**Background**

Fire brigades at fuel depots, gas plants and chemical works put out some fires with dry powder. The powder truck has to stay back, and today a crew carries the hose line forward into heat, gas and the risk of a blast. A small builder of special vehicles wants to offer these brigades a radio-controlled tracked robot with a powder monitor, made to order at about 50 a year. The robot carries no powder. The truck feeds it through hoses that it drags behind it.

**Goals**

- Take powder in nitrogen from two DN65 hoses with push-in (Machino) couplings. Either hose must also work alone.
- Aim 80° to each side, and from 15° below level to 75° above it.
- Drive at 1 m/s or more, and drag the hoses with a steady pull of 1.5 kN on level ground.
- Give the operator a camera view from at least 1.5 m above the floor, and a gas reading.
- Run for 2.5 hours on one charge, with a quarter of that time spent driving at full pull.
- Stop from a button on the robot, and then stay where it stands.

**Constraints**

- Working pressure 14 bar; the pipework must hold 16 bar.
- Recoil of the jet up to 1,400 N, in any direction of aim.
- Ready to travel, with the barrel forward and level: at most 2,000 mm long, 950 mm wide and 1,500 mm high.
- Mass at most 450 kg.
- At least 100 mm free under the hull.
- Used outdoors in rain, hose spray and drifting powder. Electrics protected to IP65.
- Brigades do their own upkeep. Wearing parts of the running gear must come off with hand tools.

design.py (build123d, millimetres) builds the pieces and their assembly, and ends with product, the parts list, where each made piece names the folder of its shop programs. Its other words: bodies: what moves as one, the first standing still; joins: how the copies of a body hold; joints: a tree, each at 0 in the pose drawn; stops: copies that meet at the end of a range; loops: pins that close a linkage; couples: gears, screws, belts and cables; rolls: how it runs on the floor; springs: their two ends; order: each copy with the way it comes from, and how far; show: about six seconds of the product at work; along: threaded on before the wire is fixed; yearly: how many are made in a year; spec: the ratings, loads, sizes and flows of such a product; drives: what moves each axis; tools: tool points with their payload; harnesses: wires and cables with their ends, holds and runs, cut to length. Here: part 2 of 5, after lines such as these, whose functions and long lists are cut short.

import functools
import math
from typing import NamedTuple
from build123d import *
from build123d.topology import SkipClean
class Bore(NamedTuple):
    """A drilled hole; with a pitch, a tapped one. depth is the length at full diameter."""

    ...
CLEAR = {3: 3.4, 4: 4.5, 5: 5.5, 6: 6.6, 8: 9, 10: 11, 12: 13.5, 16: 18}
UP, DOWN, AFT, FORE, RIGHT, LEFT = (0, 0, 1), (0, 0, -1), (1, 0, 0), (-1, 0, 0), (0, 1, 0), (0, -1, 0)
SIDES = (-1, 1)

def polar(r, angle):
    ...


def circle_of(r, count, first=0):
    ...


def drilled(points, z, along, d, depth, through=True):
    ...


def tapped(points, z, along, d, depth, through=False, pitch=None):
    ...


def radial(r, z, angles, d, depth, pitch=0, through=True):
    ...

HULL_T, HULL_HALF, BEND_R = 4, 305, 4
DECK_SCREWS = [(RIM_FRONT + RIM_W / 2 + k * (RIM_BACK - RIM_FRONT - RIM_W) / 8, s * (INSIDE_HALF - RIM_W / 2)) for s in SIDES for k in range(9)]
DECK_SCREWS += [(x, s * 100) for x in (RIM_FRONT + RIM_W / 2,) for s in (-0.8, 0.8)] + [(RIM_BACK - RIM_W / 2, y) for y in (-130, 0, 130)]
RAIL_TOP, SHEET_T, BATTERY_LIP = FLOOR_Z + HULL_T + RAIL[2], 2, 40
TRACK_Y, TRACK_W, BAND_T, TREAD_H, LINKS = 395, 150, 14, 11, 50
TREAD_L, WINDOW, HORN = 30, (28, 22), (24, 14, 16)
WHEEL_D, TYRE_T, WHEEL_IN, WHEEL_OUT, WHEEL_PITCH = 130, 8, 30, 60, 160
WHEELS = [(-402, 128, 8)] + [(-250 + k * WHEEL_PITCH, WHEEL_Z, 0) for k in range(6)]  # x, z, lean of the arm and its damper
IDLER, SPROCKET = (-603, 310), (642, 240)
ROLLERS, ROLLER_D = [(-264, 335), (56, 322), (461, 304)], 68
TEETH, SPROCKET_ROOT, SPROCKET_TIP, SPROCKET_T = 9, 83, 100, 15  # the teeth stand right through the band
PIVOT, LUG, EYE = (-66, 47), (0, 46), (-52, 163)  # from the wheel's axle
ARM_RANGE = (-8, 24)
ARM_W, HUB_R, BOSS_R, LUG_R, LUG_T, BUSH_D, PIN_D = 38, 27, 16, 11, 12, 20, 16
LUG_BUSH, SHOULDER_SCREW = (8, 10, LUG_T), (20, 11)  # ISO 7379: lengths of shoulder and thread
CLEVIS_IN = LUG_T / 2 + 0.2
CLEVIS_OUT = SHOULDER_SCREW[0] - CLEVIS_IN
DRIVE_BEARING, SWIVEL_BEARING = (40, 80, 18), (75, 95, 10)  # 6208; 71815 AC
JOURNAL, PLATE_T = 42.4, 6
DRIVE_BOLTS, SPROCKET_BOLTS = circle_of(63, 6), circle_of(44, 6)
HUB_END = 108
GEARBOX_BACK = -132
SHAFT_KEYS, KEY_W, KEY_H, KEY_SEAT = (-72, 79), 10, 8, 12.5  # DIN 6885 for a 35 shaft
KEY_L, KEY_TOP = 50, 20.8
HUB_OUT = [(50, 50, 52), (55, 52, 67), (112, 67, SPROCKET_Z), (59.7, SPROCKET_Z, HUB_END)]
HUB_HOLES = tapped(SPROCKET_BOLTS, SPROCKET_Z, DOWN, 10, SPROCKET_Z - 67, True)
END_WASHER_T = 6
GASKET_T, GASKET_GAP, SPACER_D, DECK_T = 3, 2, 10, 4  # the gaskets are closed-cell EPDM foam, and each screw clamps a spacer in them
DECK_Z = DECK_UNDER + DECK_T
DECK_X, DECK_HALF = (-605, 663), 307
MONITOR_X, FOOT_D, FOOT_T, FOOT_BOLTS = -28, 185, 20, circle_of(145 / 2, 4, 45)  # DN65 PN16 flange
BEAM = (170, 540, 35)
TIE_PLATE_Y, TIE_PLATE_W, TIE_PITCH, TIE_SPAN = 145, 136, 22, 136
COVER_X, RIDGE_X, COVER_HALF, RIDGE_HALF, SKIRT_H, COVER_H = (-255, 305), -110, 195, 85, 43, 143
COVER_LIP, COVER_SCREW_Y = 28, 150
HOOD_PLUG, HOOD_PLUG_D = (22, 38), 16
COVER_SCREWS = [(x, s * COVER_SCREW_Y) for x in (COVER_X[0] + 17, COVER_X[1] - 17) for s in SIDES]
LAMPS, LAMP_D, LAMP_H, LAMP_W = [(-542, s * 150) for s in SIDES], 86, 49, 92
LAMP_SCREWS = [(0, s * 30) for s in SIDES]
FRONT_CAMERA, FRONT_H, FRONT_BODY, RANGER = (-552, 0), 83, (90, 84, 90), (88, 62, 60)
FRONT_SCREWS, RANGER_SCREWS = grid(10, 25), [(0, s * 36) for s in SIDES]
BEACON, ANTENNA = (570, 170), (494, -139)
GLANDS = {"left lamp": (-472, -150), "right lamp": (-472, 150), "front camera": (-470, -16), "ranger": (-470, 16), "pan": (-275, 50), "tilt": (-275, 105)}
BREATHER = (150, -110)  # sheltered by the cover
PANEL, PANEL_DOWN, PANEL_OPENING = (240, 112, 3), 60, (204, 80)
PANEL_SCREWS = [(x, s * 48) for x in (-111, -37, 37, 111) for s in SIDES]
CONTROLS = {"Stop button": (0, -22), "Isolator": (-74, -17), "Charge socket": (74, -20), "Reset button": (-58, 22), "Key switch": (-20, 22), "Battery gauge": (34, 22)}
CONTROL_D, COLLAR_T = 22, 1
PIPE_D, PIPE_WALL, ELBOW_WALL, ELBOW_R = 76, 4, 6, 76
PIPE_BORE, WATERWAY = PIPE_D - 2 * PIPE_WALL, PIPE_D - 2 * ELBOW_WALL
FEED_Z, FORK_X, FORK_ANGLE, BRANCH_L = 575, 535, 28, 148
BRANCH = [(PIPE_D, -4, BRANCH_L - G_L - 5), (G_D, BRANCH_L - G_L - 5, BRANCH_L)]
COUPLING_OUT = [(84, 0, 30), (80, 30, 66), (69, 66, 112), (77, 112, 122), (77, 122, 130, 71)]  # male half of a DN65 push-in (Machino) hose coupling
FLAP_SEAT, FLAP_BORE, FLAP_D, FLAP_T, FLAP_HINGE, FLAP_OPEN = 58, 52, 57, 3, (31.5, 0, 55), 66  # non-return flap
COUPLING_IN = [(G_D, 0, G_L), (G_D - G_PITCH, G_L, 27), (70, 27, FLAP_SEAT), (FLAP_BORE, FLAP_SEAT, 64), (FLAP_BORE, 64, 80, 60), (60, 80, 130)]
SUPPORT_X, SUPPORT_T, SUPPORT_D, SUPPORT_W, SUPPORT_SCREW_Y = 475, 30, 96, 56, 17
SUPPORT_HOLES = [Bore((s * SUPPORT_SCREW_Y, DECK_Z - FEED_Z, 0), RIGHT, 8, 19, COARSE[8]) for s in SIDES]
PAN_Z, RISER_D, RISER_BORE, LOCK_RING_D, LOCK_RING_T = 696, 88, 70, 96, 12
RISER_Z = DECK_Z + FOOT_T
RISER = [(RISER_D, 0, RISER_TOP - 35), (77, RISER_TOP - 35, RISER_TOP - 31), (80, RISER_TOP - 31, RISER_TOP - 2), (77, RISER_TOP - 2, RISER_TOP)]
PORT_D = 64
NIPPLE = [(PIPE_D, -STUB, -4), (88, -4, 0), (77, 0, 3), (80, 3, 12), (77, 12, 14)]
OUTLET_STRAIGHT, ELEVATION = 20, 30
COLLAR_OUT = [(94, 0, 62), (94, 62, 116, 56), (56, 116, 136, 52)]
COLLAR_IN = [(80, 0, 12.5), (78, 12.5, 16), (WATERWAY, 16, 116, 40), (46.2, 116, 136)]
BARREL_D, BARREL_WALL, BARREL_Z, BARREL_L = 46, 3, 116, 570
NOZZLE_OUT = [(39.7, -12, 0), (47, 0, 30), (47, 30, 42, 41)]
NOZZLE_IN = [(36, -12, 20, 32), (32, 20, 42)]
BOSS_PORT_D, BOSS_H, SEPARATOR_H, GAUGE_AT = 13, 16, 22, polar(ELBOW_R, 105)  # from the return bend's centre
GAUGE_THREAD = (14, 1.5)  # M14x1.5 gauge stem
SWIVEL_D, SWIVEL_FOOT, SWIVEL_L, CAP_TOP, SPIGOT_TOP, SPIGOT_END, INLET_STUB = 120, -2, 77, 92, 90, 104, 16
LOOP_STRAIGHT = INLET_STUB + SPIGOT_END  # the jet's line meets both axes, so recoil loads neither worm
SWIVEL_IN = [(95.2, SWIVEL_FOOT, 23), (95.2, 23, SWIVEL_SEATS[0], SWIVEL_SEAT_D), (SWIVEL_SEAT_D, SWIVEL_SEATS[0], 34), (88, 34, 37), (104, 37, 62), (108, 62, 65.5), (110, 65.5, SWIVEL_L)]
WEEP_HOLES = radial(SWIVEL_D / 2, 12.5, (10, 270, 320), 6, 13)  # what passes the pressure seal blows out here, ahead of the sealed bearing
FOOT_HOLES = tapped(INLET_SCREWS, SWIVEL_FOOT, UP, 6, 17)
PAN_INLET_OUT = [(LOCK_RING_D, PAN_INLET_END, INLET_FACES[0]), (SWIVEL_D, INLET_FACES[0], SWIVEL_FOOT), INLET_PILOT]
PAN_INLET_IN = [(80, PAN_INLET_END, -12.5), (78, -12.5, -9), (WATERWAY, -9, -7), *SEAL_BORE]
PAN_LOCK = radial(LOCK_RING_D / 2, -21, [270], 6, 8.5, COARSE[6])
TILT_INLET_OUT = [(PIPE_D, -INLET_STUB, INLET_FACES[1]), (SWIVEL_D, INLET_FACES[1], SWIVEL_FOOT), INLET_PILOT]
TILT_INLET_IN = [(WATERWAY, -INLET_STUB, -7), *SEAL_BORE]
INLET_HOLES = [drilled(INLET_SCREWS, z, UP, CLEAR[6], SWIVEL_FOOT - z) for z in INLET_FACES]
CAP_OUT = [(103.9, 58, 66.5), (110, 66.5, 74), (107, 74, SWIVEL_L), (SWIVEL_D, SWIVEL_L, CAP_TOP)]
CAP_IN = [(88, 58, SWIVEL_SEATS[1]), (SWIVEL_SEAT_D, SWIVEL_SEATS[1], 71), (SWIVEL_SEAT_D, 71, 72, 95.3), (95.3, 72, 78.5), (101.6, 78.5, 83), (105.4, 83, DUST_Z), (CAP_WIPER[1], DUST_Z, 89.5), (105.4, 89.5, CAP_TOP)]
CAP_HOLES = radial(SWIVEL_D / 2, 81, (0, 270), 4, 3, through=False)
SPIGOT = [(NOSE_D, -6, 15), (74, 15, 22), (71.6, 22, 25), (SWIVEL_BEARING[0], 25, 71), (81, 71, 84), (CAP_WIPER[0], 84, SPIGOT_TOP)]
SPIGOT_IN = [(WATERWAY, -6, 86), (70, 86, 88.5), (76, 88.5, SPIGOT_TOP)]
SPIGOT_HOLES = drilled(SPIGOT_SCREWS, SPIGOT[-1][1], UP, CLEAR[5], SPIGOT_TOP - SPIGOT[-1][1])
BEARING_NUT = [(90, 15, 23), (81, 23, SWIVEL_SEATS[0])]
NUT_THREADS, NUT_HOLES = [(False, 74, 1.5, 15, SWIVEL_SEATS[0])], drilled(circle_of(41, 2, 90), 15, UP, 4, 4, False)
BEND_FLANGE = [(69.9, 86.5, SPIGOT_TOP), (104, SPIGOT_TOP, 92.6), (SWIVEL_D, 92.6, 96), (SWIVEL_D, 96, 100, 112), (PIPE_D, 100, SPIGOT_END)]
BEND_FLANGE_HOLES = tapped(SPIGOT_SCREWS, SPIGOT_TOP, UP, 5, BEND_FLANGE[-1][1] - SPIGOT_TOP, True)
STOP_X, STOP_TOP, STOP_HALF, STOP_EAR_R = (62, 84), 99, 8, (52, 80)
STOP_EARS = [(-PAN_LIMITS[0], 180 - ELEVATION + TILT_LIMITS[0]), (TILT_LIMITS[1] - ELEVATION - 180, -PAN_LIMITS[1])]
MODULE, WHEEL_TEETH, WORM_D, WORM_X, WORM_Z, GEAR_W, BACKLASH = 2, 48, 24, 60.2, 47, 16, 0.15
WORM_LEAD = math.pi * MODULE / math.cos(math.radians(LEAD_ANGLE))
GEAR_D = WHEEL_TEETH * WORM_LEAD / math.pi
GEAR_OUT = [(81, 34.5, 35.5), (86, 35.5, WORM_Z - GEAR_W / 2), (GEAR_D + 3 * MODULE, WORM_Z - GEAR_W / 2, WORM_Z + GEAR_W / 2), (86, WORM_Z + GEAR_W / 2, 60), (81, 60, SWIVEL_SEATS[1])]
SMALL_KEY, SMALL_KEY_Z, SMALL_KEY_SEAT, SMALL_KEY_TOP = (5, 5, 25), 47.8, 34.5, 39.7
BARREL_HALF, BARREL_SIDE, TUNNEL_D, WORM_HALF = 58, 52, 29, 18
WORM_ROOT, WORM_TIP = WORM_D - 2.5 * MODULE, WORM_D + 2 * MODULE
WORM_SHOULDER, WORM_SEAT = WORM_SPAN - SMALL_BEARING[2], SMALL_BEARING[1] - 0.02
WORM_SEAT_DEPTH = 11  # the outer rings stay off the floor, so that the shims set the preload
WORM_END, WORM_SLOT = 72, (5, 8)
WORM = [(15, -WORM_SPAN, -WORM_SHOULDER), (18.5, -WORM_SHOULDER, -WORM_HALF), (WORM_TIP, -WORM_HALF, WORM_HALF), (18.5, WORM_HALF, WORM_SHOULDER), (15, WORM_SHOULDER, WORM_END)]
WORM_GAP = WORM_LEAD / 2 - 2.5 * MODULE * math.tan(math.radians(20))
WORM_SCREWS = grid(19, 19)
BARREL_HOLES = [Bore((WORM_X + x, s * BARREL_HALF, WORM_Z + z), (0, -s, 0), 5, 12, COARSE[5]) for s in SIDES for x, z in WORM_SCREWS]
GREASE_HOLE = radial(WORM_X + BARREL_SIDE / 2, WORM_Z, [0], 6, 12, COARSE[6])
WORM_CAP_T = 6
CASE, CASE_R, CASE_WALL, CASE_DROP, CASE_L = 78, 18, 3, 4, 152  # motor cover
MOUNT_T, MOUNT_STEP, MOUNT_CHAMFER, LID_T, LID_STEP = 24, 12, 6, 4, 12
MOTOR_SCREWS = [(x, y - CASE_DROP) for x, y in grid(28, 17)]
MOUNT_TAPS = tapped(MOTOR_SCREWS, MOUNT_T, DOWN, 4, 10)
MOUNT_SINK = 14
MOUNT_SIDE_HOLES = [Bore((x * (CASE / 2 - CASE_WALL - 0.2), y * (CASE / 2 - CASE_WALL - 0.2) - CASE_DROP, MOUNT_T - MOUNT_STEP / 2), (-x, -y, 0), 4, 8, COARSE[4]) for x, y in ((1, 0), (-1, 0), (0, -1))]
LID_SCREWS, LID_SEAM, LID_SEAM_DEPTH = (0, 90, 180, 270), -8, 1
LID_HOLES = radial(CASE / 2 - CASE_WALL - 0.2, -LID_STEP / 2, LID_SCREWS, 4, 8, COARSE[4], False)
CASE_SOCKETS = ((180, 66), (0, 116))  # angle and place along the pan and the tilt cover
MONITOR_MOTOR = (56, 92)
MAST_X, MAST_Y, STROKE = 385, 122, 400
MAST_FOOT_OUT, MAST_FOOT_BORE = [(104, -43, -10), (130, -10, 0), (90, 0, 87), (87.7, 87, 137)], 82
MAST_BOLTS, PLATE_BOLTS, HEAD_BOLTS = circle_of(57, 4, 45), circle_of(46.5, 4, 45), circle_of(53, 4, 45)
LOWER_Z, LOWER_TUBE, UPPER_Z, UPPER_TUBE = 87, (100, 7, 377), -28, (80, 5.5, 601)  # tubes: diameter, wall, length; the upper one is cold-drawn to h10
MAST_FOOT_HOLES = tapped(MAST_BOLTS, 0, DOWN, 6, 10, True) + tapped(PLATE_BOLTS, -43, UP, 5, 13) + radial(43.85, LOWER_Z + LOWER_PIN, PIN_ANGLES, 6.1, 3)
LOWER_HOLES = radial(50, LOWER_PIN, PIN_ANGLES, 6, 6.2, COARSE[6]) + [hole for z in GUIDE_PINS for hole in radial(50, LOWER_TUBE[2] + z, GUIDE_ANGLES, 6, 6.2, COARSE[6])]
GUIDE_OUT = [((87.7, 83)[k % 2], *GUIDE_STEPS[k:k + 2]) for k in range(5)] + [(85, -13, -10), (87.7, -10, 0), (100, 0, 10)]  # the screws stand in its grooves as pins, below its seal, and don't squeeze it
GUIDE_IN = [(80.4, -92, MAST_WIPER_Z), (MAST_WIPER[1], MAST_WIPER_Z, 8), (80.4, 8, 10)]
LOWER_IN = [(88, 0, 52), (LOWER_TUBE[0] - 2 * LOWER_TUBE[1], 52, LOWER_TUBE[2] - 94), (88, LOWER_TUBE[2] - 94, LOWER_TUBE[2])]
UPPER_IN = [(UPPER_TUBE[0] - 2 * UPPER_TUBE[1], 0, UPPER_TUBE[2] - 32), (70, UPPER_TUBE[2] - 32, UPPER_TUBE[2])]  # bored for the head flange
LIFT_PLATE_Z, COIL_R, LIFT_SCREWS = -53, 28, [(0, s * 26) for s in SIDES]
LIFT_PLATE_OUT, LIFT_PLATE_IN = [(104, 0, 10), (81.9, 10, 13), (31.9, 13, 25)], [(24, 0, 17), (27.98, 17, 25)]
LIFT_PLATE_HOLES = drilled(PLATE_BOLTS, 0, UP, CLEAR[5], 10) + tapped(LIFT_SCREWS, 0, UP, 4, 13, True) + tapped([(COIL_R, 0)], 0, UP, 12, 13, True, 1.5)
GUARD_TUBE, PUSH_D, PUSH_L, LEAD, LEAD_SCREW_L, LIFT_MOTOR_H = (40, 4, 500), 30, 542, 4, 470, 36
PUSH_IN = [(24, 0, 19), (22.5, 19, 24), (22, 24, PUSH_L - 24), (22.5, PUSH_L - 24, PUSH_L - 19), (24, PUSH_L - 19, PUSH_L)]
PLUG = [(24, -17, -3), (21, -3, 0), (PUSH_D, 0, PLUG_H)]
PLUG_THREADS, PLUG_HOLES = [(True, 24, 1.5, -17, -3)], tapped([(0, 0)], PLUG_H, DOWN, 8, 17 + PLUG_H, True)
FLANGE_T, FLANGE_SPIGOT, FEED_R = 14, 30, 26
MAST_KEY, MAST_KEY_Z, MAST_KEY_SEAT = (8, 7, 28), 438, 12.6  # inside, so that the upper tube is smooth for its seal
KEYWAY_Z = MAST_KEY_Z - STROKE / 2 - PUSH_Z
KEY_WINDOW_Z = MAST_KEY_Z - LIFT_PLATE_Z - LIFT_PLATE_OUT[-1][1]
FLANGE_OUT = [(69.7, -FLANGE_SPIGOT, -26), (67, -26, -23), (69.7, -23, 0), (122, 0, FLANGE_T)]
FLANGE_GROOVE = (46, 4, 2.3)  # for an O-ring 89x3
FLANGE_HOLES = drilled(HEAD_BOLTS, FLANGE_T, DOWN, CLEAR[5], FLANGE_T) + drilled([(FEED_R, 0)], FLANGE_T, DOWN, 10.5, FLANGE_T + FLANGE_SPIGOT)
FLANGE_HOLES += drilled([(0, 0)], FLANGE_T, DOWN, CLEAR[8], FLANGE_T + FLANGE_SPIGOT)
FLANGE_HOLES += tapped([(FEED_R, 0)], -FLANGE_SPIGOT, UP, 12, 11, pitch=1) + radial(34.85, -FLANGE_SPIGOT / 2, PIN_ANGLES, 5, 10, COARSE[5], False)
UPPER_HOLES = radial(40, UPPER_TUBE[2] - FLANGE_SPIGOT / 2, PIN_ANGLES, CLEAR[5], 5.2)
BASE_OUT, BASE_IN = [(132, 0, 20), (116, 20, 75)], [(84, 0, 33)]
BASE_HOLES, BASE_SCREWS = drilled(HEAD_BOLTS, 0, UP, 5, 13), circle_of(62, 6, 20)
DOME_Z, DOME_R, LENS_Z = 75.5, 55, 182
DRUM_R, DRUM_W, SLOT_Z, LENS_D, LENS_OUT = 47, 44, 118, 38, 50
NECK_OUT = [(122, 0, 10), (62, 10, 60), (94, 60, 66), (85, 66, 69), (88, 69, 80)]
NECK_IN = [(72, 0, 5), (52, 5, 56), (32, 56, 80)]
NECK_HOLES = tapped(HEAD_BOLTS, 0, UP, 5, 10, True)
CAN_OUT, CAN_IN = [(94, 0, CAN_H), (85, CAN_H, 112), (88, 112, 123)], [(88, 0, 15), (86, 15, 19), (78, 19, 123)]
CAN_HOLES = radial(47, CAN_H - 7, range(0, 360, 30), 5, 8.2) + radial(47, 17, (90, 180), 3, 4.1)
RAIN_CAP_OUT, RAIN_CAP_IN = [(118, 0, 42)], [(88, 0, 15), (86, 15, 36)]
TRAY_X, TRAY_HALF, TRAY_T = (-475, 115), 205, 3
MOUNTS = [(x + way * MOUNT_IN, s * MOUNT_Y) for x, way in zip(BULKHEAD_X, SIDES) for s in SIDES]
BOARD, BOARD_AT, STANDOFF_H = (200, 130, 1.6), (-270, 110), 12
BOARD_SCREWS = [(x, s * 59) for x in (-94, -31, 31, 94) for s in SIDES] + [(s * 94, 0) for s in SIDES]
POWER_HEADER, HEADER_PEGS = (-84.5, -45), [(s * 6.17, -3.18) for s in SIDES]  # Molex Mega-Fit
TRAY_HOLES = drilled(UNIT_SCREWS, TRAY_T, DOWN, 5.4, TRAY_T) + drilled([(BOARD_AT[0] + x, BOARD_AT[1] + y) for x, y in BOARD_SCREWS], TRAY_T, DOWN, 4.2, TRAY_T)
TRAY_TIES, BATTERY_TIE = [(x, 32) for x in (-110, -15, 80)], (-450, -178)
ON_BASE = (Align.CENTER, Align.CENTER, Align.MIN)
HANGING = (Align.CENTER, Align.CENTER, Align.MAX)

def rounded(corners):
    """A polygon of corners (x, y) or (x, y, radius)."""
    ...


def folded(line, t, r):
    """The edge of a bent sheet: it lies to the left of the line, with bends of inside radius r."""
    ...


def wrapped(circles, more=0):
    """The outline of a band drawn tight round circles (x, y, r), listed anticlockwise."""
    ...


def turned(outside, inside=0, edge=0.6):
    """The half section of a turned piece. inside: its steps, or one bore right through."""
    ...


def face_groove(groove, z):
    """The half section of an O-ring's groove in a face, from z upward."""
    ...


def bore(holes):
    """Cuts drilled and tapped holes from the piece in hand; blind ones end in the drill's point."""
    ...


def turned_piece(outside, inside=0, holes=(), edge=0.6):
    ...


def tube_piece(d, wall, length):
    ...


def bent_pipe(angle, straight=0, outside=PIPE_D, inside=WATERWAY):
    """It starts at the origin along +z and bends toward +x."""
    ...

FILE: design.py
def make_sprocket_hub():
    with BuildPart() as hub:
        revolve(turned(HUB_OUT, 35, 0.8), Axis.Z)
        Box(KEY_TOP, KEY_W, HUB_END, align=(Align.MIN, Align.CENTER, Align.MIN), mode=Mode.SUBTRACT)
        bore(HUB_HOLES)
    return hub.part


def make_sprocket():
    with BuildPart() as sprocket:
        with BuildSketch():
            Circle(SPROCKET_ROOT)
            with PolarLocations(0, TEETH):
                add(rounded([(SPROCKET_ROOT - 3, -13), (SPROCKET_TIP, -5, 4), (SPROCKET_TIP, 5, 4), (SPROCKET_ROOT - 3, 13)]))
            Circle(30, mode=Mode.SUBTRACT)
            with Locations(SPROCKET_BOLTS):
                Circle(CLEAR[10] / 2, mode=Mode.SUBTRACT)
        extrude(amount=SPROCKET_T)
    return sprocket.part


def make_end_washer():
    return turned_piece([(50, 0, END_WASHER_T)], CLEAR[12])


# ======================================================================== deck, cover, panel and tray
MASTS = [(MAST_X, s * MAST_Y) for s in SIDES]
BRACKET_SCREWS = [(x + a, y + b) for x, y in LAMPS for a, b in LAMP_SCREWS] + [(FRONT_CAMERA[0] + a, b) for a, b in FRONT_SCREWS]
DECK_HOLES = tapped(BRACKET_SCREWS, DECK_T, DOWN, 4, DECK_T, True) + tapped([*GLANDS.values(), BREATHER], DECK_T, DOWN, 12, DECK_T, True, 1.5)


def make_deck():
    with BuildPart() as deck:
        with BuildSketch():
            with Locations((sum(DECK_X) / 2, 0)):
                RectangleRounded(DECK_X[1] - DECK_X[0], 2 * DECK_HALF, 5)
            with Locations(DECK_SCREWS):
                Circle(CLEAR[6] / 2, mode=Mode.SUBTRACT)
            with Locations((MONITOR_X, 0)), Locations(FOOT_BOLTS):
                Circle(CLEAR[16] / 2, mode=Mode.SUBTRACT)
            with Locations(MASTS):
                Circle(90.5 / 2, mode=Mode.SUBTRACT)
                with Locations(MAST_BOLTS):
                    Circle(CLEAR[6] / 2, mode=Mode.SUBTRACT)
            with Locations([(SUPPORT_X, s * SUPPORT_SCREW_Y) for s in SIDES]):
                Circle(CLEAR[8] / 2, mode=Mode.SUBTRACT)
            with Locations(COVER_SCREWS):
                Circle(CLEAR[5] / 2, mode=Mode.SUBTRACT)
            with Locations(BEACON, ANTENNA):
                Circle(CONTROL_D / 2 + 0.2, mode=Mode.SUBTRACT)
        extrude(amount=DECK_T)
        bore(DECK_HOLES)
    return deck.part


def make_crossbeam():
    wide, long, deep = BEAM
    with BuildPart() as beam:
        extrude(Plane.XZ * folded([(wide / 2, -deep), (wide / 2, 0), (-wide / 2, 0), (-wide / 2, -deep)], DECK_T, BEND_R), long / 2, both=True)
        with Locations(FOOT_BOLTS):
            Hole(CLEAR[16] / 2)
    return beam.part


def make_tie_plate():
    """It carries five cables under the crossbeam, each tied to two bridges."""
    with BuildPart() as plate:
        with BuildSketch():
            RectangleRounded(BEAM[0], TIE_PLATE_W, 3)
            with GridLocations(TIE_SPAN, TIE_PITCH, 2, 6):
                RectangleRounded(12, 14, 2, mode=Mode.SUBTRACT)
        extrude(amount=SHEET_T)
    return plate.part


HOOD_LINE = [(COVER_HALF, 0), (COVER_HALF, SKIRT_H), (RIDGE_HALF, COVER_H), (-RIDGE_HALF, COVER_H), (-COVER_HALF, SKIRT_H), (-COVER_HALF, 0)]


def make_hood():
    front, back = COVER_X
    flank_l = math.dist(HOOD_LINE[1], HOOD_LINE[2])
    with BuildPart() as hood:
        extrude(Plane.YZ.offset(front) * folded(HOOD_LINE, SHEET_T, SHEET_T), back - front)
        with Locations((RIDGE_X, 0, COVER_H)):
            Box(RIDGE_X - front, 2 * RIDGE_HALF + 4, 12, align=(Align.MAX, Align.CENTER, Align.CENTER), mode=Mode.SUBTRACT)
        for s in SIDES:  # each flank is cut back along the front slope
            rise = Vector(0, s * (RIDGE_HALF - COVER_HALF), COVER_H - SKIRT_H).normalized()
            with BuildSketch(Plane((front, s * COVER_HALF, SKIRT_H), AFT, Vector(AFT).cross(rise))):
                Polygon((0, 2), (RIDGE_X - front, flank_l - 5), (RIDGE_X - front, flank_l + 3), (0, flank_l + 3), align=None)
            extrude(amount=4, both=True, mode=Mode.SUBTRACT)
        with Locations((MONITOR_X, 0, COVER_H)):
            Hole(RISER_D / 2 + 1.5, SHEET_T)
        with Locations((*HOOD_PLUG, COVER_H)):
            Hole(HOOD_PLUG_D / 2, SHEET_T)
    return hood.part


def make_cover_front():
    front, half = COVER_X[0], COVER_HALF - SHEET_T
    run = Vector(RIDGE_X - front, COVER_H - SKIRT_H)
    knee = SKIRT_H - 2.8
    with BuildPart() as plate:
        extrude(Plane.XZ * folded([(RIDGE_X, knee + run.Y), (front, knee), (front, 0), (front + COVER_LIP, 0)], SHEET_T, SHEET_T), half, both=True)
        with BuildSketch(Plane((front, 0, knee), (run.X, 0, run.Y), (-run.Y, 0, run.X))):
            for s in SIDES:
                add(rounded([(0, s * COVER_HALF), (run.length, s * RIDGE_HALF), (run.length, s * COVER_HALF)]))
        extrude(amount=-SHEET_T, mode=Mode.SUBTRACT)
        with Locations([(x, y, SHEET_T) for x, y in COVER_SCREWS[:2]]):
            Hole(6.4 / 2, SHEET_T)
    return plate.part


def make_cover_back():
    back, half, knee, top = COVER_X[1], COVER_HALF - SHEET_T, SKIRT_H - 0.9, COVER_H - SHEET_T
    with BuildPart() as plate:
        extrude(Plane.XZ * folded([(back - COVER_LIP, 0), (back, 0), (back, 20)], SHEET_T, SHEET_T), half, both=True)
        extrude(Plane.YZ.offset(back) * rounded([(half, 20), (half, knee, 3), (RIDGE_HALF - 0.8, top, 3), (0.8 - RIDGE_HALF, top, 3), (-half, knee, 3), (-half, 20)]), -SHEET_T)
        with BuildSketch(Plane.YZ.offset(back)):  # arch over the feed pipe
            SlotCenterToCenter(2 * (FEED_Z - DECK_Z), PIPE_D + 4, rotation=90)
        extrude(amount=-COVER_LIP, mode=Mode.SUBTRACT)
        with Locations([(x, y, SHEET_T) for x, y in COVER_SCREWS[2:]]):
            Hole(6.4 / 2, SHEET_T)
    return plate.part


def yoke(inside, wide, high, screws):
    """A bent fork that holds a lamp or camera on two trunnion screws."""
    half = inside / 2 + SHEET_T
    with BuildPart() as fork:
        extrude(Plane.YZ * folded([(-half, high + 14), (-half, 0), (half, 0), (half, high + 14)], SHEET_T, SHEET_T), wide / 2, both=True)
        fillet(fork.edges().filter_by(Axis.Y).group_by(Axis.Z)[-1], 12)
        with BuildSketch(Plane.XZ):
            with Locations((0, high)):
                Circle(CLEAR[6] / 2)
        extrude(amount=half, both=True, mode=Mode.SUBTRACT)
        with Locations(screws):
            Hole(CLEAR[4] / 2)
    return fork.part


def make_lamp_bracket():
    return yoke(LAMP_W, 44, LAMP_H, LAMP_SCREWS)


def make_camera_bracket():
    return yoke(FRONT_BODY[1], 76, FRONT_H, FRONT_SCREWS)


def make_panel():
    with BuildPart() as panel:
        with BuildSketch():
            RectangleRounded(*PANEL[:2], 5)
            with Locations(PANEL_SCREWS):
                Circle(CLEAR[4] / 2, mode=Mode.SUBTRACT)
            with Locations(list(CONTROLS.values())):
                Circle(CONTROL_D / 2 + 0.15, mode=Mode.SUBTRACT)
        extrude(amount=PANEL[2])
    return panel.part


def make_panel_gasket():
    with BuildPart() as gasket:
        with BuildSketch():
            RectangleRounded(*PANEL[:2], 5)
            RectangleRounded(*PANEL_OPENING, 6, mode=Mode.SUBTRACT)
            with Locations(PANEL_SCREWS):
                Circle(SPACER_D / 2, mode=Mode.SUBTRACT)
        extrude(amount=GASKET_T)
    return gasket.part


def make_tray():
    with BuildPart() as tray:
        with BuildSketch():
            with Locations((sum(TRAY_X) / 2, 0)):
                RectangleRounded(TRAY_X[1] - TRAY_X[0], 2 * TRAY_HALF, 12)
            with Locations(MOUNTS):
                Circle(CLEAR[4] / 2, mode=Mode.SUBTRACT)
            with Locations(*TRAY_TIES, BATTERY_TIE), GridLocations(0, 14, 1, 2):  # bridges for cable ties
                SlotOverall(12, 4, mode=Mode.SUBTRACT)
        extrude(amount=TRAY_T)
        bore(TRAY_HOLES)
    return tray.part


def make_main_board():
    with BuildPart() as board:
        with BuildSketch():
            Rectangle(*BOARD[:2])
            with Locations(BOARD_SCREWS):
                Circle(3.2 / 2, mode=Mode.SUBTRACT)
            with Locations(POWER_HEADER), Locations(HEADER_PEGS):
                Circle(3 / 2, mode=Mode.SUBTRACT)
        extrude(amount=BOARD[2])
    return board.part


# ======================================================================== pipework
def make_foot_flange():
    with BuildPart() as flange:
        Cylinder(FOOT_D / 2, FOOT_T, align=ON_BASE)
        with Locations(FOOT_BOLTS):
            Hole(CLEAR[16] / 2)
    return flange.part


def make_riser():
    """With the feed pipe it forms a blind tee, whose pocket of powder takes the wear."""
    with BuildPart() as riser:
        revolve(turned(RISER, RISER_BORE, 1), Axis.Z)
        with BuildSketch(Plane.YZ):
            with Locations((0, FEED_Z - RISER_Z)):
                Circle(PORT_D / 2)
        extrude(amount=RISER_D, mode=Mode.SUBTRACT)
    return riser.part


def fork_cut(first, second):
    """What lies between two mitres that meet on the fork's upright centre line."""
    between = [polar(2 * PIPE_D, first + k * (second - first) / 4) for k in range(5)]
    return rounded([(0, 0), *between])


FEED_MITRES = (FORK_ANGLE / -2 - 90, FORK_ANGLE / 2 + 90)
BRANCH_MITRES = (90 - FORK_ANGLE / 2, 360 - FORK_ANGLE)


def make_feed_pipe():
    """Its origin is the centre of the fork."""
    with BuildPart() as pipe:
        with BuildSketch(Plane.YZ):
            Circle(PIPE_D / 2)
            Circle(PIPE_BORE / 2, mode=Mode.SUBTRACT)
        extrude(amount=MONITOR_X - FORK_X)
        extrude(fork_cut(*FEED_MITRES), PIPE_D, both=True, mode=Mode.SUBTRACT)
        with Locations((MONITOR_X - FORK_X, 0)):
            Cylinder(RISER_D / 2, 2 * PIPE_D, mode=Mode.SUBTRACT)
    return pipe.part


def make_branch():
    with BuildPart() as branch:
        revolve(turned(BRANCH, PIPE_BORE, 1), Axis.Z)
        extrude(Plane.ZX * fork_cut(*BRANCH_MITRES), PIPE_D, both=True, mode=Mode.SUBTRACT)
    return branch.part


def make_pipe_support():
    with BuildPart() as support:
        with BuildSketch() as outline:
            Circle(SUPPORT_D / 2)
            Rectangle(SUPPORT_W, FEED_Z - DECK_Z, align=(Align.CENTER, Align.MAX))
            fillet(outline.vertices().group_by(Axis.Y)[1], 12)
            Circle(PIPE_D / 2 + 0.5, mode=Mode.SUBTRACT)
        extrude(amount=SUPPORT_T / 2, both=True)
        bore(SUPPORT_HOLES)
    return support.part


LOCK_RING_HOLES = radial(LOCK_RING_D / 2, LOCK_RING_T / 2, (0, 270), 6, 4, through=False)


def make_lock_ring():
    return turned_piece([(LOCK_RING_D, 0, LOCK_RING_T)], 80, LOCK_RING_HOLES, 1)


def make_riser_elbow():
    return bent_pipe(90, LOOP_STRAIGHT)


GAUGE_PORT = [Bore((ELBOW_R - GAUGE_AT[0], PIPE_D / 2, GAUGE_AT[1]), LEFT, BOSS_PORT_D, ELBOW_WALL + 2, 0, True)]


def make_return_bend():
    pipe = bent_pipe(180)
    with BuildPart() as bend:
        add(pipe)
        bore(GAUGE_PORT)
    return bend.part


def make_outlet_elbow():
    return bent_pipe(90, OUTLET_STRAIGHT)


def make_nipple():
    return turned_piece(NIPPLE, WATERWAY, edge=0.8)


BOSS_HOLES = tapped([(0, 0)], BOSS_H, DOWN, GAUGE_THREAD[0], 9.5, pitch=GAUGE_THREAD[1]) + drilled([(0, 0)], -4, UP, 5, 8)


def make_gauge_boss():
    return turned_piece([(BOSS_PORT_D - 0.2, -4, 0), (28, 0, BOSS_H)], holes=BOSS_HOLES)


def make_collar():
    return turned_piece(COLLAR_OUT, COLLAR_IN, edge=1.5)


def make_barrel():
    return tube_piece(BARREL_D, BARREL_WALL, BARREL_L)


def make_nozzle():
    return turned_piece(NOZZLE_OUT, NOZZLE_IN)


# ======================================================================== swivel
def swivel_body(stock=0):
    """The outside of the housing; stock lies on the faces that are machined."""
    with BuildPart() as body:
        with Locations((0, 0, SWIVEL_FOOT - stock)):
            Cylinder(SWIVEL_D / 2, SWIVEL_L - SWIVEL_FOOT + 2 * stock, align=ON_BASE, rotation=(0, 0, 180))
        with BuildSketch(Plane.XZ):
            with Locations((WORM_X, WORM_Z)):
                RectangleRounded(BARREL_SIDE, BARREL_SIDE, 8)
        extrude(amount=BARREL_HALF + stock, both=True)
        fillet(body.edges(Select.NEW), 3)
        near, far = STOP_X
        extrude(Plane.XZ * rounded([(near - 12, WORM_Z + 18), (far, WORM_Z + 18), (far, STOP_TOP, 2), (near, STOP_TOP, 2), (near, SWIVEL_L), (near - 12, SWIVEL_L)]), STOP_HALF, both=True)
    return body.part

def make_swivel_housing():
    body = swivel_body()
    with BuildPart() as housing:
        add(body)
        revolve(turned(SWIVEL_IN, edge=0), Axis.Z, mode=Mode.SUBTRACT)
        with Locations(Pos(WORM_X, 0, WORM_Z) * Rot(90, 0, 0)):
            Cylinder(TUNNEL_D / 2, 2 * BARREL_HALF, mode=Mode.SUBTRACT)
            with Locations([(0, 0, s * BARREL_HALF) for s in SIDES]):
                Cylinder(WORM_SEAT / 2, 2 * WORM_SEAT_DEPTH, mode=Mode.SUBTRACT)
        bore(BARREL_HOLES + FOOT_HOLES + WEEP_HOLES + GREASE_HOLE)
    return housing.part


def make_swivel_cap():
    return turned_piece(CAP_OUT, CAP_IN, CAP_HOLES)


def make_spigot():
    """It is bolted to its bend, so that no weld comes near the bearing seats."""
    with BuildPart() as spigot:
        revolve(turned(SPIGOT, SPIGOT_IN, 0.8), Axis.Z)
        with BuildSketch(Plane.YZ.offset(SMALL_KEY_SEAT)):
            with Locations((0, SMALL_KEY_Z)):
                SlotOverall(SMALL_KEY[2], SMALL_KEY[0], rotation=90)
        extrude(amount=SMALL_KEY[1], mode=Mode.SUBTRACT)
        bore(SPIGOT_HOLES)
    return spigot.part


def make_bearing_nut():
    return turned_piece(BEARING_NUT, NUT_THREADS[0][1], NUT_HOLES)


def make_bend_flange():
    low, high = BEND_FLANGE[2][1], BEND_FLANGE[3][2]
    near, far = STOP_EAR_R
    with BuildPart() as flange:
        revolve(turned(BEND_FLANGE, WATERWAY), Axis.Z)
        for first, last in STOP_EARS:
            corners = [Vector(r, s * STOP_HALF).rotate(Axis.Z, angle) for angle, s, r in ((first, 1, near), (first, 1, far), (last, -1, far), (last, -1, near))]
            extrude(Pos(0, 0, low) * rounded([(c.X, c.Y) for c in corners]), high - low)
        bore(BEND_FLANGE_HOLES)
    return flange.part


def make_pan_inlet():
    return turned_piece(PAN_INLET_OUT, PAN_INLET_IN, INLET_HOLES[0] + PAN_LOCK)


def make_tilt_inlet():
    return turned_piece(TILT_INLET_OUT, TILT_INLET_IN, INLET_HOLES[1])


def make_worm():
    root, out = WORM_ROOT / 2, WORM_TIP / 2 + 0.3
    mouth = WORM_GAP / 2 + (out - root) * math.tan(math.radians(20))
    gap = Plane.XZ * rounded([(root, -WORM_GAP / 2), (out, -mouth), (out, mouth), (root, WORM_GAP / 2)])
    turn = Solid.sweep(gap, Edge.make_helix(WORM_LEAD, WORM_LEAD, WORM_D / 2), is_frenet=True)
    with BuildPart() as worm:
        revolve(turned(WORM, edge=0.5).rotate(Axis.Z, 45), Axis.Z)
        for k in range(-4, 4):
            add(Pos(0, 0, k * WORM_LEAD) * turn, mode=Mode.SUBTRACT, clean=False)
        with Locations((0, 0, WORM_END)):  # slot for the gearmotor's tang
            Box(WORM_D, WORM_SLOT[0], WORM_SLOT[1], align=HANGING, mode=Mode.SUBTRACT)
    return worm.part


def make_worm_cap():
    with BuildPart() as cap:
        with BuildSketch():
            RectangleRounded(BARREL_SIDE, BARREL_SIDE, 8)
            with Locations(WORM_SCREWS):
                Circle(CLEAR[5] / 2, mode=Mode.SUBTRACT)
        extrude(amount=WORM_CAP_T)
        Cylinder(WORM_TIP / 2, 1, align=ON_BASE, mode=Mode.SUBTRACT)
    return cap.part


def case_outline(inset=0):
    half = CASE / 2 - inset
    return rounded([(x * half, y * half, CASE_R - inset) for x, y in ((1, 1), (-1, 1), (-1, -1), (1, -1))])


def make_motor_mount():
    with BuildPart() as mount:
        extrude(Pos(0, -CASE_DROP) * case_outline(), MOUNT_T - MOUNT_STEP)
        chamfer(mount.edges().group_by(Axis.Z)[0], MOUNT_CHAMFER)
        extrude(Pos(0, -CASE_DROP, MOUNT_T) * case_outline(CASE_WALL + 0.2), -MOUNT_STEP)
        Hole(WORM_TIP / 2)
        with Locations([(x, y, MOUNT_T) for x, y in WORM_SCREWS]):
            CounterBoreHole(CLEAR[5] / 2, 9.5 / 2, MOUNT_SINK)
        bore(MOUNT_TAPS + MOUNT_SIDE_HOLES)
    return mount.part


def case_holes(socket):
    """Screw holes at both ends of a motor cover, and the thread for its socket."""
    screws = radial(CASE / 2, MOUNT_STEP / 2, (0, 180, 270), CLEAR[4], CASE_WALL) + radial(CASE / 2, CASE_L - LID_STEP / 2, LID_SCREWS, CLEAR[4], CASE_WALL)
    return screws + radial(CASE / 2, socket[1], socket[:1], 12, CASE_WALL, 1)


def motor_cover(socket):
    with BuildPart() as cover:
        extrude(case_outline(), CASE_L)
        extrude(case_outline(CASE_WALL), CASE_L, mode=Mode.SUBTRACT)
        bore(case_holes(socket))
    return cover.part


def make_pan_cover():
    return motor_cover(CASE_SOCKETS[0])


def make_tilt_cover():
    return motor_cover(CASE_SOCKETS[1])


def make_motor_lid():
    with BuildPart() as lid:
        extrude(case_outline(), LID_T)
        chamfer(lid.edges().group_by(Axis.Z)[-1], 2)
        extrude(case_outline(CASE_WALL + 0.2), -LID_STEP)
        with BuildSketch(Plane.YZ):
            with Locations((LID_SEAM, LID_T)):
                RegularPolygon(LID_SEAM_DEPTH, 4)
        extrude(amount=CASE / 2, both=True, mode=Mode.SUBTRACT)
        bore(LID_HOLES)
    return lid.part


# ======================================================================== masts and heads
def make_mast_foot():
    return turned_piece(MAST_FOOT_OUT, MAST_FOOT_BORE, MAST_FOOT_HOLES)


def make_lower_tube():
    return turned_piece([(LOWER_TUBE[0], 0, LOWER_TUBE[2])], LOWER_IN, LOWER_HOLES)


def make_upper_tube():
    return turned_piece([(UPPER_TUBE[0], 0, UPPER_TUBE[2])], UPPER_IN, UPPER_HOLES)


def make_guide():
    return turned_piece(GUIDE_OUT, GUIDE_IN)


def make_lift_plate():
    return turned_piece(LIFT_PLATE_OUT, LIFT_PLATE_IN, LIFT_PLATE_HOLES)


def make_guard_tube():
    tube = tube_piece(*GUARD_TUBE)
    with BuildPart() as guard:
        add(tube)
        with BuildSketch(Plane.YZ):
            with Locations((0, KEY_WINDOW_Z)):
                SlotOverall(MAST_KEY[2], MAST_KEY[0], rotation=90)
        extrude(amount=GUARD_TUBE[0], mode=Mode.SUBTRACT)
    return guard.part


def make_push_tube():
    with BuildPart() as push:
        revolve(turned([(PUSH_D, 0, PUSH_L)], PUSH_IN, 0).rotate(Axis.Z, 180), Axis.Z)
        with BuildSketch(Plane.YZ.offset(MAST_KEY_SEAT - 0.3)):
            with Locations((0, KEYWAY_Z)):
                SlotOverall(STROKE + MAST_KEY[2], MAST_KEY[0] + 0.1, rotation=90)
        extrude(amount=MAST_KEY[1], mode=Mode.SUBTRACT)
    return push.part


def make_push_plug():
    return turned_piece(PLUG, holes=PLUG_HOLES)


def make_head_flange():
    with BuildPart() as flange:
        revolve(turned(FLANGE_OUT, edge=1), Axis.Z)
        revolve(face_groove(FLANGE_GROOVE, FLANGE_T - FLANGE_GROOVE[2]), Axis.Z, mode=Mode.SUBTRACT)
        bore(FLANGE_HOLES)
    return flange.part


def make_sensor_neck():
    return turned_piece(NECK_OUT, NECK_IN, NECK_HOLES, 1)


def make_sensor_can():
    return turned_piece(CAN_OUT, CAN_IN, CAN_HOLES, 0.8)


def make_rain_cap():
    return turned_piece(RAIN_CAP_OUT, RAIN_CAP_IN, edge=1)


# ======================================================================== bought parts
# Their outsides only; seals and pads have their free sizes
def solid_of(points):
    """A half section (r, z) about z, for revolve."""
    return Plane.XZ * rounded(points)


def hexagon(across, z=0):
    return Pos(0, 0, z) * rounded(circle_of(across / math.sqrt(3), 6))


@functools.cache
def screw(name):
    """ISO 4762 cap, ISO 7380 button, ISO 4017 hexagon, DIN 6921 flanged and ISO 4026 set screws."""
    kind, size = name.split()
    d, length = map(int, size[1:].split("x"))
    with BuildPart() as piece:
        revolve(solid_of([(0, -length), (d / 2 - 0.5, -length), (d / 2, 0.5 - length), (d / 2, 0), (0, 0)]), Axis.Z)
        if kind == "ISO4762":
            head, key = {3: (5.5, 2.5), 4: (7, 3), 5: (8.5, 4), 6: (10, 5), 8: (13, 6), 10: (16, 8)}[d]
            revolve(solid_of([(0, 0), (head / 2, 0), (head / 2, 0.9 * d), (0.45 * head, d), (0, d)]), Axis.Z)
            extrude(hexagon(key, d), -0.55 * d, mode=Mode.SUBTRACT)
        elif kind == "ISO7380":
            head, high, key = {4: (7.6, 2.2, 2.5), 5: (9.5, 2.75, 3), 6: (10.5, 3.3, 4)}[d]
            revolve(solid_of([(0, 0), (head / 2, 0), (head / 2, 0.15 * high), (0.42 * head, 0.55 * high), (0.25 * head, high), (0, high)]), Axis.Z)
            extrude(hexagon(key, high), -0.6 * high, mode=Mode.SUBTRACT)
        elif kind == "ISO4017":
            across, high = {12: (18, 7.5), 16: (24, 10)}[d]
            extrude(hexagon(across), high)
        elif kind == "DIN6921":
            flange, across, high = {6: (14, 10, 6.6), 8: (18, 13, 8.1), 10: (22, 15, 9.2)}[d]
            revolve(solid_of([(0, 0), (flange / 2, 0), (flange / 2, 1.2), (across / 2 - 1, 2.8), (0, 2.8)]), Axis.Z)
            extrude(hexagon(across), high)
        else:
            extrude(hexagon(d / 2), -d / 2, mode=Mode.SUBTRACT)
    return piece.part


def nut(d, across, high):
    with BuildPart() as piece:
        extrude(hexagon(across), high)
        Hole(d / 2)
    return piece.part


def lock_nut(d, across, high, top):
    with BuildPart() as piece:
        extrude(hexagon(across), high)
        revolve(turned([(0.94 * across, high, top, 0.8 * across)], edge=0), Axis.Z)
        Hole(d / 2)
    return piece.part


def ring(bore_d, outside, wide):
    return turned_piece([(outside, 0, wide)], bore_d, edge=0)


def inner_ring(size):
    return ring(size[0], size[0] + 0.32 * (size[1] - size[0]), size[2])


def outer_ring(size):
    return ring(size[0] + 0.32 * (size[1] - size[0]) + 0.1, *size[1:])


def o_ring(bore_d, cord):
    with BuildPart() as piece:
        Torus((bore_d + cord) / 2, cord / 2)
    return piece.part


def parallel_key(wide, high, long):
    with BuildPart() as key:
        with BuildSketch(Plane.YZ):
            SlotOverall(long, wide, rotation=90)
        extrude(amount=high)
    return key.part


def clinch_nut(d, shank, body):
    return turned_piece([(shank, -0.9, 0), (body, 0, 2)], d, edge=0)


def make_gland(cable_d):
    with BuildPart() as gland:
        revolve(turned([(12, -8, 5.5), (16.8, 5.5, 17), (16.8, 17, 22, 12)], edge=0), Axis.Z)
        extrude(hexagon(15), 3.5)
        Hole(cable_d / 2 + 0.1)
    return gland.part


def make_panel_socket():
    with BuildPart() as socket:
        revolve(turned([(12, -8, SOCKET_H)], edge=0), Axis.Z)
        extrude(hexagon(15), 3)
    return socket.part


SOCKET_H = 12
TRACK_CIRCLES = [(*IDLER, WHEEL_D / 2), *[(x, z, WHEEL_D / 2) for x, z, _ in (WHEELS[0], WHEELS[1], WHEELS[-1])], (*SPROCKET, SPROCKET_ROOT), *[(*p, ROLLER_D / 2) for p in ROLLERS[::-1]]]


def make_track():
    """An endless rubber band on steel cords: cross bars outside, pairs of guide horns inside, sprocket windows between."""
    cord = wrapped(TRACK_CIRCLES, BAND_T / 2).outer_wire()
    first = cord.param_at_point((SPROCKET[0] + SPROCKET_ROOT + BAND_T / 2, SPROCKET[1]))
    places = [Plane(cord @ u, UP, cord % u) for k in range(2 * LINKS) for u in [(first + k / (2 * LINKS)) % 1]]
    half, crown = TRACK_W / 2, BAND_T / 2 + TREAD_H
    long, wide, high = HORN
    bar = Solid.extrude(Pos(0, 0, -TREAD_L / 2) * rounded([(1 - half, 0), (half - 1, 0), (half - 1, crown - 5), (half - 16, crown), (16 - half, crown), (1 - half, crown - 5)]), (0, 0, TREAD_L))
    horn = Solid.extrude(Plane.ZY.offset(wide / 2) * rounded([(-long / 2, -4), (4 - long / 2, -BAND_T / 2 - high), (long / 2 - 4, -BAND_T / 2 - high), (long / 2, -4)]), (wide, 0, 0))
    with BuildPart() as track:
        extrude(wrapped(TRACK_CIRCLES, BAND_T) - wrapped(TRACK_CIRCLES), half, both=True)
        with Locations(places[::2]):
            Box(WINDOW[1], BAND_T + 6, WINDOW[0], mode=Mode.SUBTRACT)
    lugs = [place * lug for place in places[1::2] for lug in (bar, *[Pos(s * (WHEEL_IN - 1 - wide / 2), 0) * horn for s in SIDES])]
    with SkipClean():
        return (track.part + lugs) - Pos(-1000, -10, -100) * Solid.make_box(2000, 10, 200)  # the bars flatten on the floor


def damper_length(swing):
    lug = Vector(PIVOT) + (Vector(LUG) - Vector(PIVOT)).rotate(Axis.Z, swing)
    return (Vector(EYE) - lug).length


DAMPER_L = damper_length(0)
DAMPER_TRAVEL = [DAMPER_L - damper_length(swing) for swing in ARM_RANGE]
SPRING_SEATS, PISTON = (22, 108), (64, 72)
CLEVIS_THREAD = [Bore((-CLEVIS_IN, 0, 0), FORE, 6, CLEVIS_OUT - CLEVIS_IN, 0, True)]


def make_damper_body():
    with BuildPart() as body:
        revolve(turned([(22, 50, SPRING_SEATS[1]), (39, SPRING_SEATS[1], 112), (16, 112, 118)], edge=0), Axis.Z)
        revolve(turned([(10.1, 50, PISTON[0] + DAMPER_TRAVEL[0]), (18, PISTON[0] + DAMPER_TRAVEL[0], PISTON[1] + DAMPER_TRAVEL[1])], edge=0), Axis.Z, mode=Mode.SUBTRACT)
        with Locations(Pos(0, 0, DAMPER_L) * Rot(0, 90, 0)):
            Cylinder(14, 20)
            Cylinder(10.5, JOURNAL - 0.4)
            Cylinder(PIN_D / 2, JOURNAL, mode=Mode.SUBTRACT)
    return body.part


def make_damper_rod():
    with BuildPart() as rod:
        revolve(turned([(39, 18, SPRING_SEATS[0]), (10, SPRING_SEATS[0], PISTON[0]), (17.9, *PISTON)], edge=0), Axis.Z)
        extrude(Plane.YZ * rounded([(9, 18), (-9, 18), (-9, -9, 8), (9, -9, 8)]), CLEVIS_OUT, both=True)
        Box(2 * CLEVIS_IN, 20, 28, mode=Mode.SUBTRACT)
        bore([Bore((CLEVIS_OUT, 0, 0), FORE, LUG_BUSH[0], CLEVIS_OUT, 0, True), *CLEVIS_THREAD])
    return rod.part


def make_damper_screw():
    shoulder, threaded = SHOULDER_SCREW
    with BuildPart() as pin:
        revolve(turned([(6, -shoulder - threaded, -shoulder), (LUG_BUSH[0] - 0.04, -shoulder, 0), (13, 0, 5.5)], edge=0.3), Axis.Z)
        extrude(hexagon(4, 5.5), -3.3, mode=Mode.SUBTRACT)
    return pin.part


def make_damper_spring(wire, turns):
    high = SPRING_SEATS[1] - SPRING_SEATS[0] - wire
    with BuildPart() as spring:
        with BuildLine():
            coil = Helix(high / turns, high, 16.5, center=(0, 0, wire / 2))
        with BuildSketch(Plane(coil @ 0, z_dir=coil % 0)):
            Circle(wire / 2)
        sweep(is_frenet=True)
    return spring.part


GEARBOX_MID, MOTOR_END = -77, -385
OUTPUT_HUB = (GEARBOX_MID - 20, GEARBOX_MID + 20)  # the hollow shaft's shoulders, between the gearbox's own bearings
MOTOR_PORTS = {"power": (MOTOR_END, 0, GEARBOX_MID + 22), "sense": (MOTOR_END, 0, GEARBOX_MID - 22)}


def make_traction_motor():
    with BuildPart() as motor:
        revolve(turned([(150, -22, -HULL_T)], edge=0), Axis.Z)
        with BuildSketch(Plane.XY.offset(-22)):
            RectangleRounded(160, 160, 45)
        extrude(amount=-110)
        with BuildSketch(Plane.YZ.offset(-125)):
            with Locations((0, GEARBOX_MID)):
                RectangleRounded(110, 110, 14)
                with PolarLocations(55, 4), GridLocations(0, 14, 1, 5):  # cooling ribs
                    Rectangle(8, 7, mode=Mode.SUBTRACT)
        extrude(amount=-190)
        with Locations(Pos(0, 0, GEARBOX_MID) * Rot(0, -90, 0)):  # bell, and the cover of brake and encoder
            Cylinder(48, -MOTOR_END - 8, align=ON_BASE)
        with Locations([Pos(p) * Rot(0, 90, 0) for p in MOTOR_PORTS.values()]):
            Cylinder(11, 8, align=ON_BASE)
        revolve(turned([(50.1, GEARBOX_BACK, OUTPUT_HUB[0]), (56.1, *OUTPUT_HUB), (50.1, OUTPUT_HUB[1], -16), (52, -16, -9.5), (90, -9.5, -HULL_T)], edge=0), Axis.Z, mode=Mode.SUBTRACT)
        bore(drilled(DRIVE_BOLTS, -HULL_T, DOWN, 10, 18))
    return motor.part


def make_traction_output():
    with BuildPart() as output:
        revolve(turned([(50, GEARBOX_BACK, OUTPUT_HUB[0]), (56, *OUTPUT_HUB), (50, OUTPUT_HUB[1], -16)], 35, 0), Axis.Z)
        Box(KEY_TOP, KEY_W, -GEARBOX_BACK, align=(Align.MIN, Align.CENTER, Align.MAX), mode=Mode.SUBTRACT)
    return output.part


def make_monitor_motor():
    with BuildPart() as motor:
        with BuildSketch():
            with Locations((0, -CASE_DROP)):
                RectangleRounded(66, 58, 8)
            with Locations(MOTOR_SCREWS):
                Circle(CLEAR[4] / 2, mode=Mode.SUBTRACT)
        extrude(amount=5)
        with Locations((0, -CASE_DROP)):
            Cylinder(MONITOR_MOTOR[0] / 2, 32, align=ON_BASE)
            with Locations((3, 0)):
                Cylinder(25.5, MONITOR_MOTOR[1], align=ON_BASE)
        Cylinder(5.05, 16, align=ON_BASE, mode=Mode.SUBTRACT)
    return motor.part


def make_monitor_output():
    reach = BARREL_HALF + MOUNT_T - WORM_END
    with BuildPart() as output:
        revolve(turned([(10, 0.5 - reach, 16)], edge=0), Axis.Z)
        Box(8.6, WORM_SLOT[0] - 0.05, reach + WORM_SLOT[1] - 0.5, align=HANGING)
    return output.part


def make_lift_motor():
    with BuildPart() as motor:
        Cylinder(18, LIFT_MOTOR_H, align=HANGING)
        with BuildSketch():
            SlotOverall(64, 14, rotation=90)
            with Locations(LIFT_SCREWS):
                Circle(CLEAR[4] / 2, mode=Mode.SUBTRACT)
        extrude(amount=-5)
        with Locations(Pos(0, 0, -24) * Rot(0, -90, 0)):
            add(Solid.revolve(turned([(22, 10, 34), (44, 34, 104), (36, 104, 120)], edge=0), 360, Axis.Z))
        Hole(10.05)
    return motor.part


def make_lift_output():
    with BuildPart() as output:
        with BuildSketch():
            Circle(10)
            Circle(6.02, mode=Mode.SUBTRACT)
            with Locations((5.02, 0)):
                Rectangle(2, 8, align=(Align.MIN, Align.CENTER))
        extrude(amount=-LIFT_MOTOR_H)
    return output.part


SCREW_SHOULDER = LIFT_PLATE_OUT[-1][2]


def make_lead_screw():
    with BuildPart() as lead_screw:
        revolve(turned([(12, -LIFT_MOTOR_H, SCREW_SHOULDER), (15.9, SCREW_SHOULDER, SCREW_SHOULDER + LEAD_SCREW_L)], edge=0), Axis.Z)
        with Locations((5, 0, 0)):
            Box(4, 12, LIFT_MOTOR_H, align=(Align.MIN, Align.CENTER, Align.MAX), mode=Mode.SUBTRACT)
        bore(drilled([(0, 0)], -LIFT_MOTOR_H, UP, 6, 15))
    return lead_screw.part


def make_camera_base():
    with BuildPart() as base:
        revolve(turned(BASE_OUT, BASE_IN, 1.2), Axis.Z)
        revolve(turned([(60.1, 55, BASE_OUT[-1][2])], edge=0), Axis.Z, mode=Mode.SUBTRACT)
        with Locations([(x, y, BASE_OUT[0][2]) for x, y in BASE_SCREWS]):
            Cylinder(2.75, 3, align=ON_BASE)
        bore(BASE_HOLES)
    return base.part


def make_camera_dome():
    with BuildPart() as dome:
        with BuildSketch(Plane.YZ):
            with BuildLine():
                Polyline((0, LENS_Z + DOME_R), (0, 55), (30, 55), (30, DOME_Z), (DOME_R, DOME_Z), (DOME_R, LENS_Z))
                RadiusArc((DOME_R, LENS_Z), (0, LENS_Z + DOME_R), -DOME_R)
            make_face()
        revolve(axis=Axis.Z)
        with Locations((-LENS_D / 2 - 1, 0, SLOT_Z)):
            Box(2 * DOME_R, DRUM_W + 0.6, LENS_Z, align=(Align.MIN, Align.CENTER, Align.MIN), mode=Mode.SUBTRACT)
        with Locations(Pos(0, 0, LENS_Z) * Rot(90, 0, 0)):
            Cylinder(DRUM_R + 0.5, DRUM_W + 0.6, mode=Mode.SUBTRACT)
            Cylinder(10.05, DRUM_W + 16.2, mode=Mode.SUBTRACT)
    return dome.part


def make_camera_drum():
    """It tilts about its z axis and looks along x."""
    with BuildPart() as drum:
        Cylinder(DRUM_R, DRUM_W, rotation=(0, 0, 180))
        Cylinder(10, DRUM_W + 16)
        with Locations(Plane.YZ.offset(LENS_OUT)):
            Cylinder(LENS_D / 2, 12, align=HANGING)
            Cylinder(LENS_D / 2 - 3, 2, align=HANGING, mode=Mode.SUBTRACT)
    return drum.part


def make_coupling():
    with BuildPart() as body:
        revolve(turned(COUPLING_OUT, COUPLING_IN), Axis.Z)
        with Locations([Pos(FLAP_HINGE) * Pos(0, s * 10, 0.5) for s in SIDES]):
            Box(5, 7.6, 6)
        with Locations(Pos(FLAP_HINGE) * Rot(90, 0, 0)):
            Cylinder(1.25, 14)
    return body.part


def make_inlet_flap():
    with BuildPart() as flap:
        with Locations((0, 0, FLAP_SEAT)):
            Cylinder(FLAP_D / 2, FLAP_T, align=HANGING)
        with Locations(Pos(FLAP_HINGE) * Rot(90, 0, 0)):
            Box(8, 4, 12, align=(Align.MAX, Align.CENTER, Align.CENTER))
            Cylinder(2.5, 12)
            Cylinder(1.3, 12, mode=Mode.SUBTRACT)
    return flap.part


def wheel_flank(r, z, side):
    """The angle of a flank from the middle of its gap, at radius r and z from the middle plane: as far as the worm's thread reaches there in its run through the mesh."""
    reached = []
    for step in range(-250, 251):
        x, y = polar(r, step / 10)
        out = math.hypot(WORM_X - x, z)
        if out < WORM_TIP / 2 + 0.3 * MODULE:
            half = WORM_LEAD / 4 + BACKLASH / 2 + (WORM_D / 2 - out) * math.tan(math.radians(20))
            along = WORM_LEAD * math.atan2(z, WORM_X - x) / math.tau + side * half
            reached.append(step / 10 + math.degrees((along - y) / (GEAR_D / 2)))
    return side * max(side * angle for angle in reached)


def tooth_gap(z):
    root, rim = WORM_X - math.sqrt((WORM_TIP / 2 + 0.25 * MODULE) ** 2 - z**2), GEAR_OUT[2][0] / 2 + 0.3
    rising, falling = ([(*polar(r, wheel_flank(r, z, side)), WORM_Z + z) for r in (root, (root + rim) / 2, rim)] for side in SIDES)
    return Wire([Edge.make_spline(rising), Edge.make_line(rising[2], falling[2]), Edge.make_spline(falling[::-1]), Edge.make_line(falling[0], rising[0])])


def make_worm_wheel():
    """Its throat wraps the worm, so that the teeth touch along lines: 280 MPa at the rated torque."""
    gap = Solid.make_loft([tooth_gap(k * (GEAR_W + 0.5) / 6) for k in range(-3, 4)])
    with BuildPart() as wheel:
        revolve(turned(GEAR_OUT, SWIVEL_BEARING[0] - 0.04, 0), Axis.Z)
        with Locations((0, 0, WORM_Z)):
            Torus(WORM_X, WORM_D / 2 - MODULE, mode=Mode.SUBTRACT)
        with PolarLocations(0, WHEEL_TEETH):
            add(gap.rotate(Axis.Z, 180 / WHEEL_TEETH), mode=Mode.SUBTRACT)
        Box(SMALL_KEY_TOP, SMALL_KEY[0], SWIVEL_L, align=(Align.MIN, Align.CENTER, Align.MIN), mode=Mode.SUBTRACT)
    return wheel.part
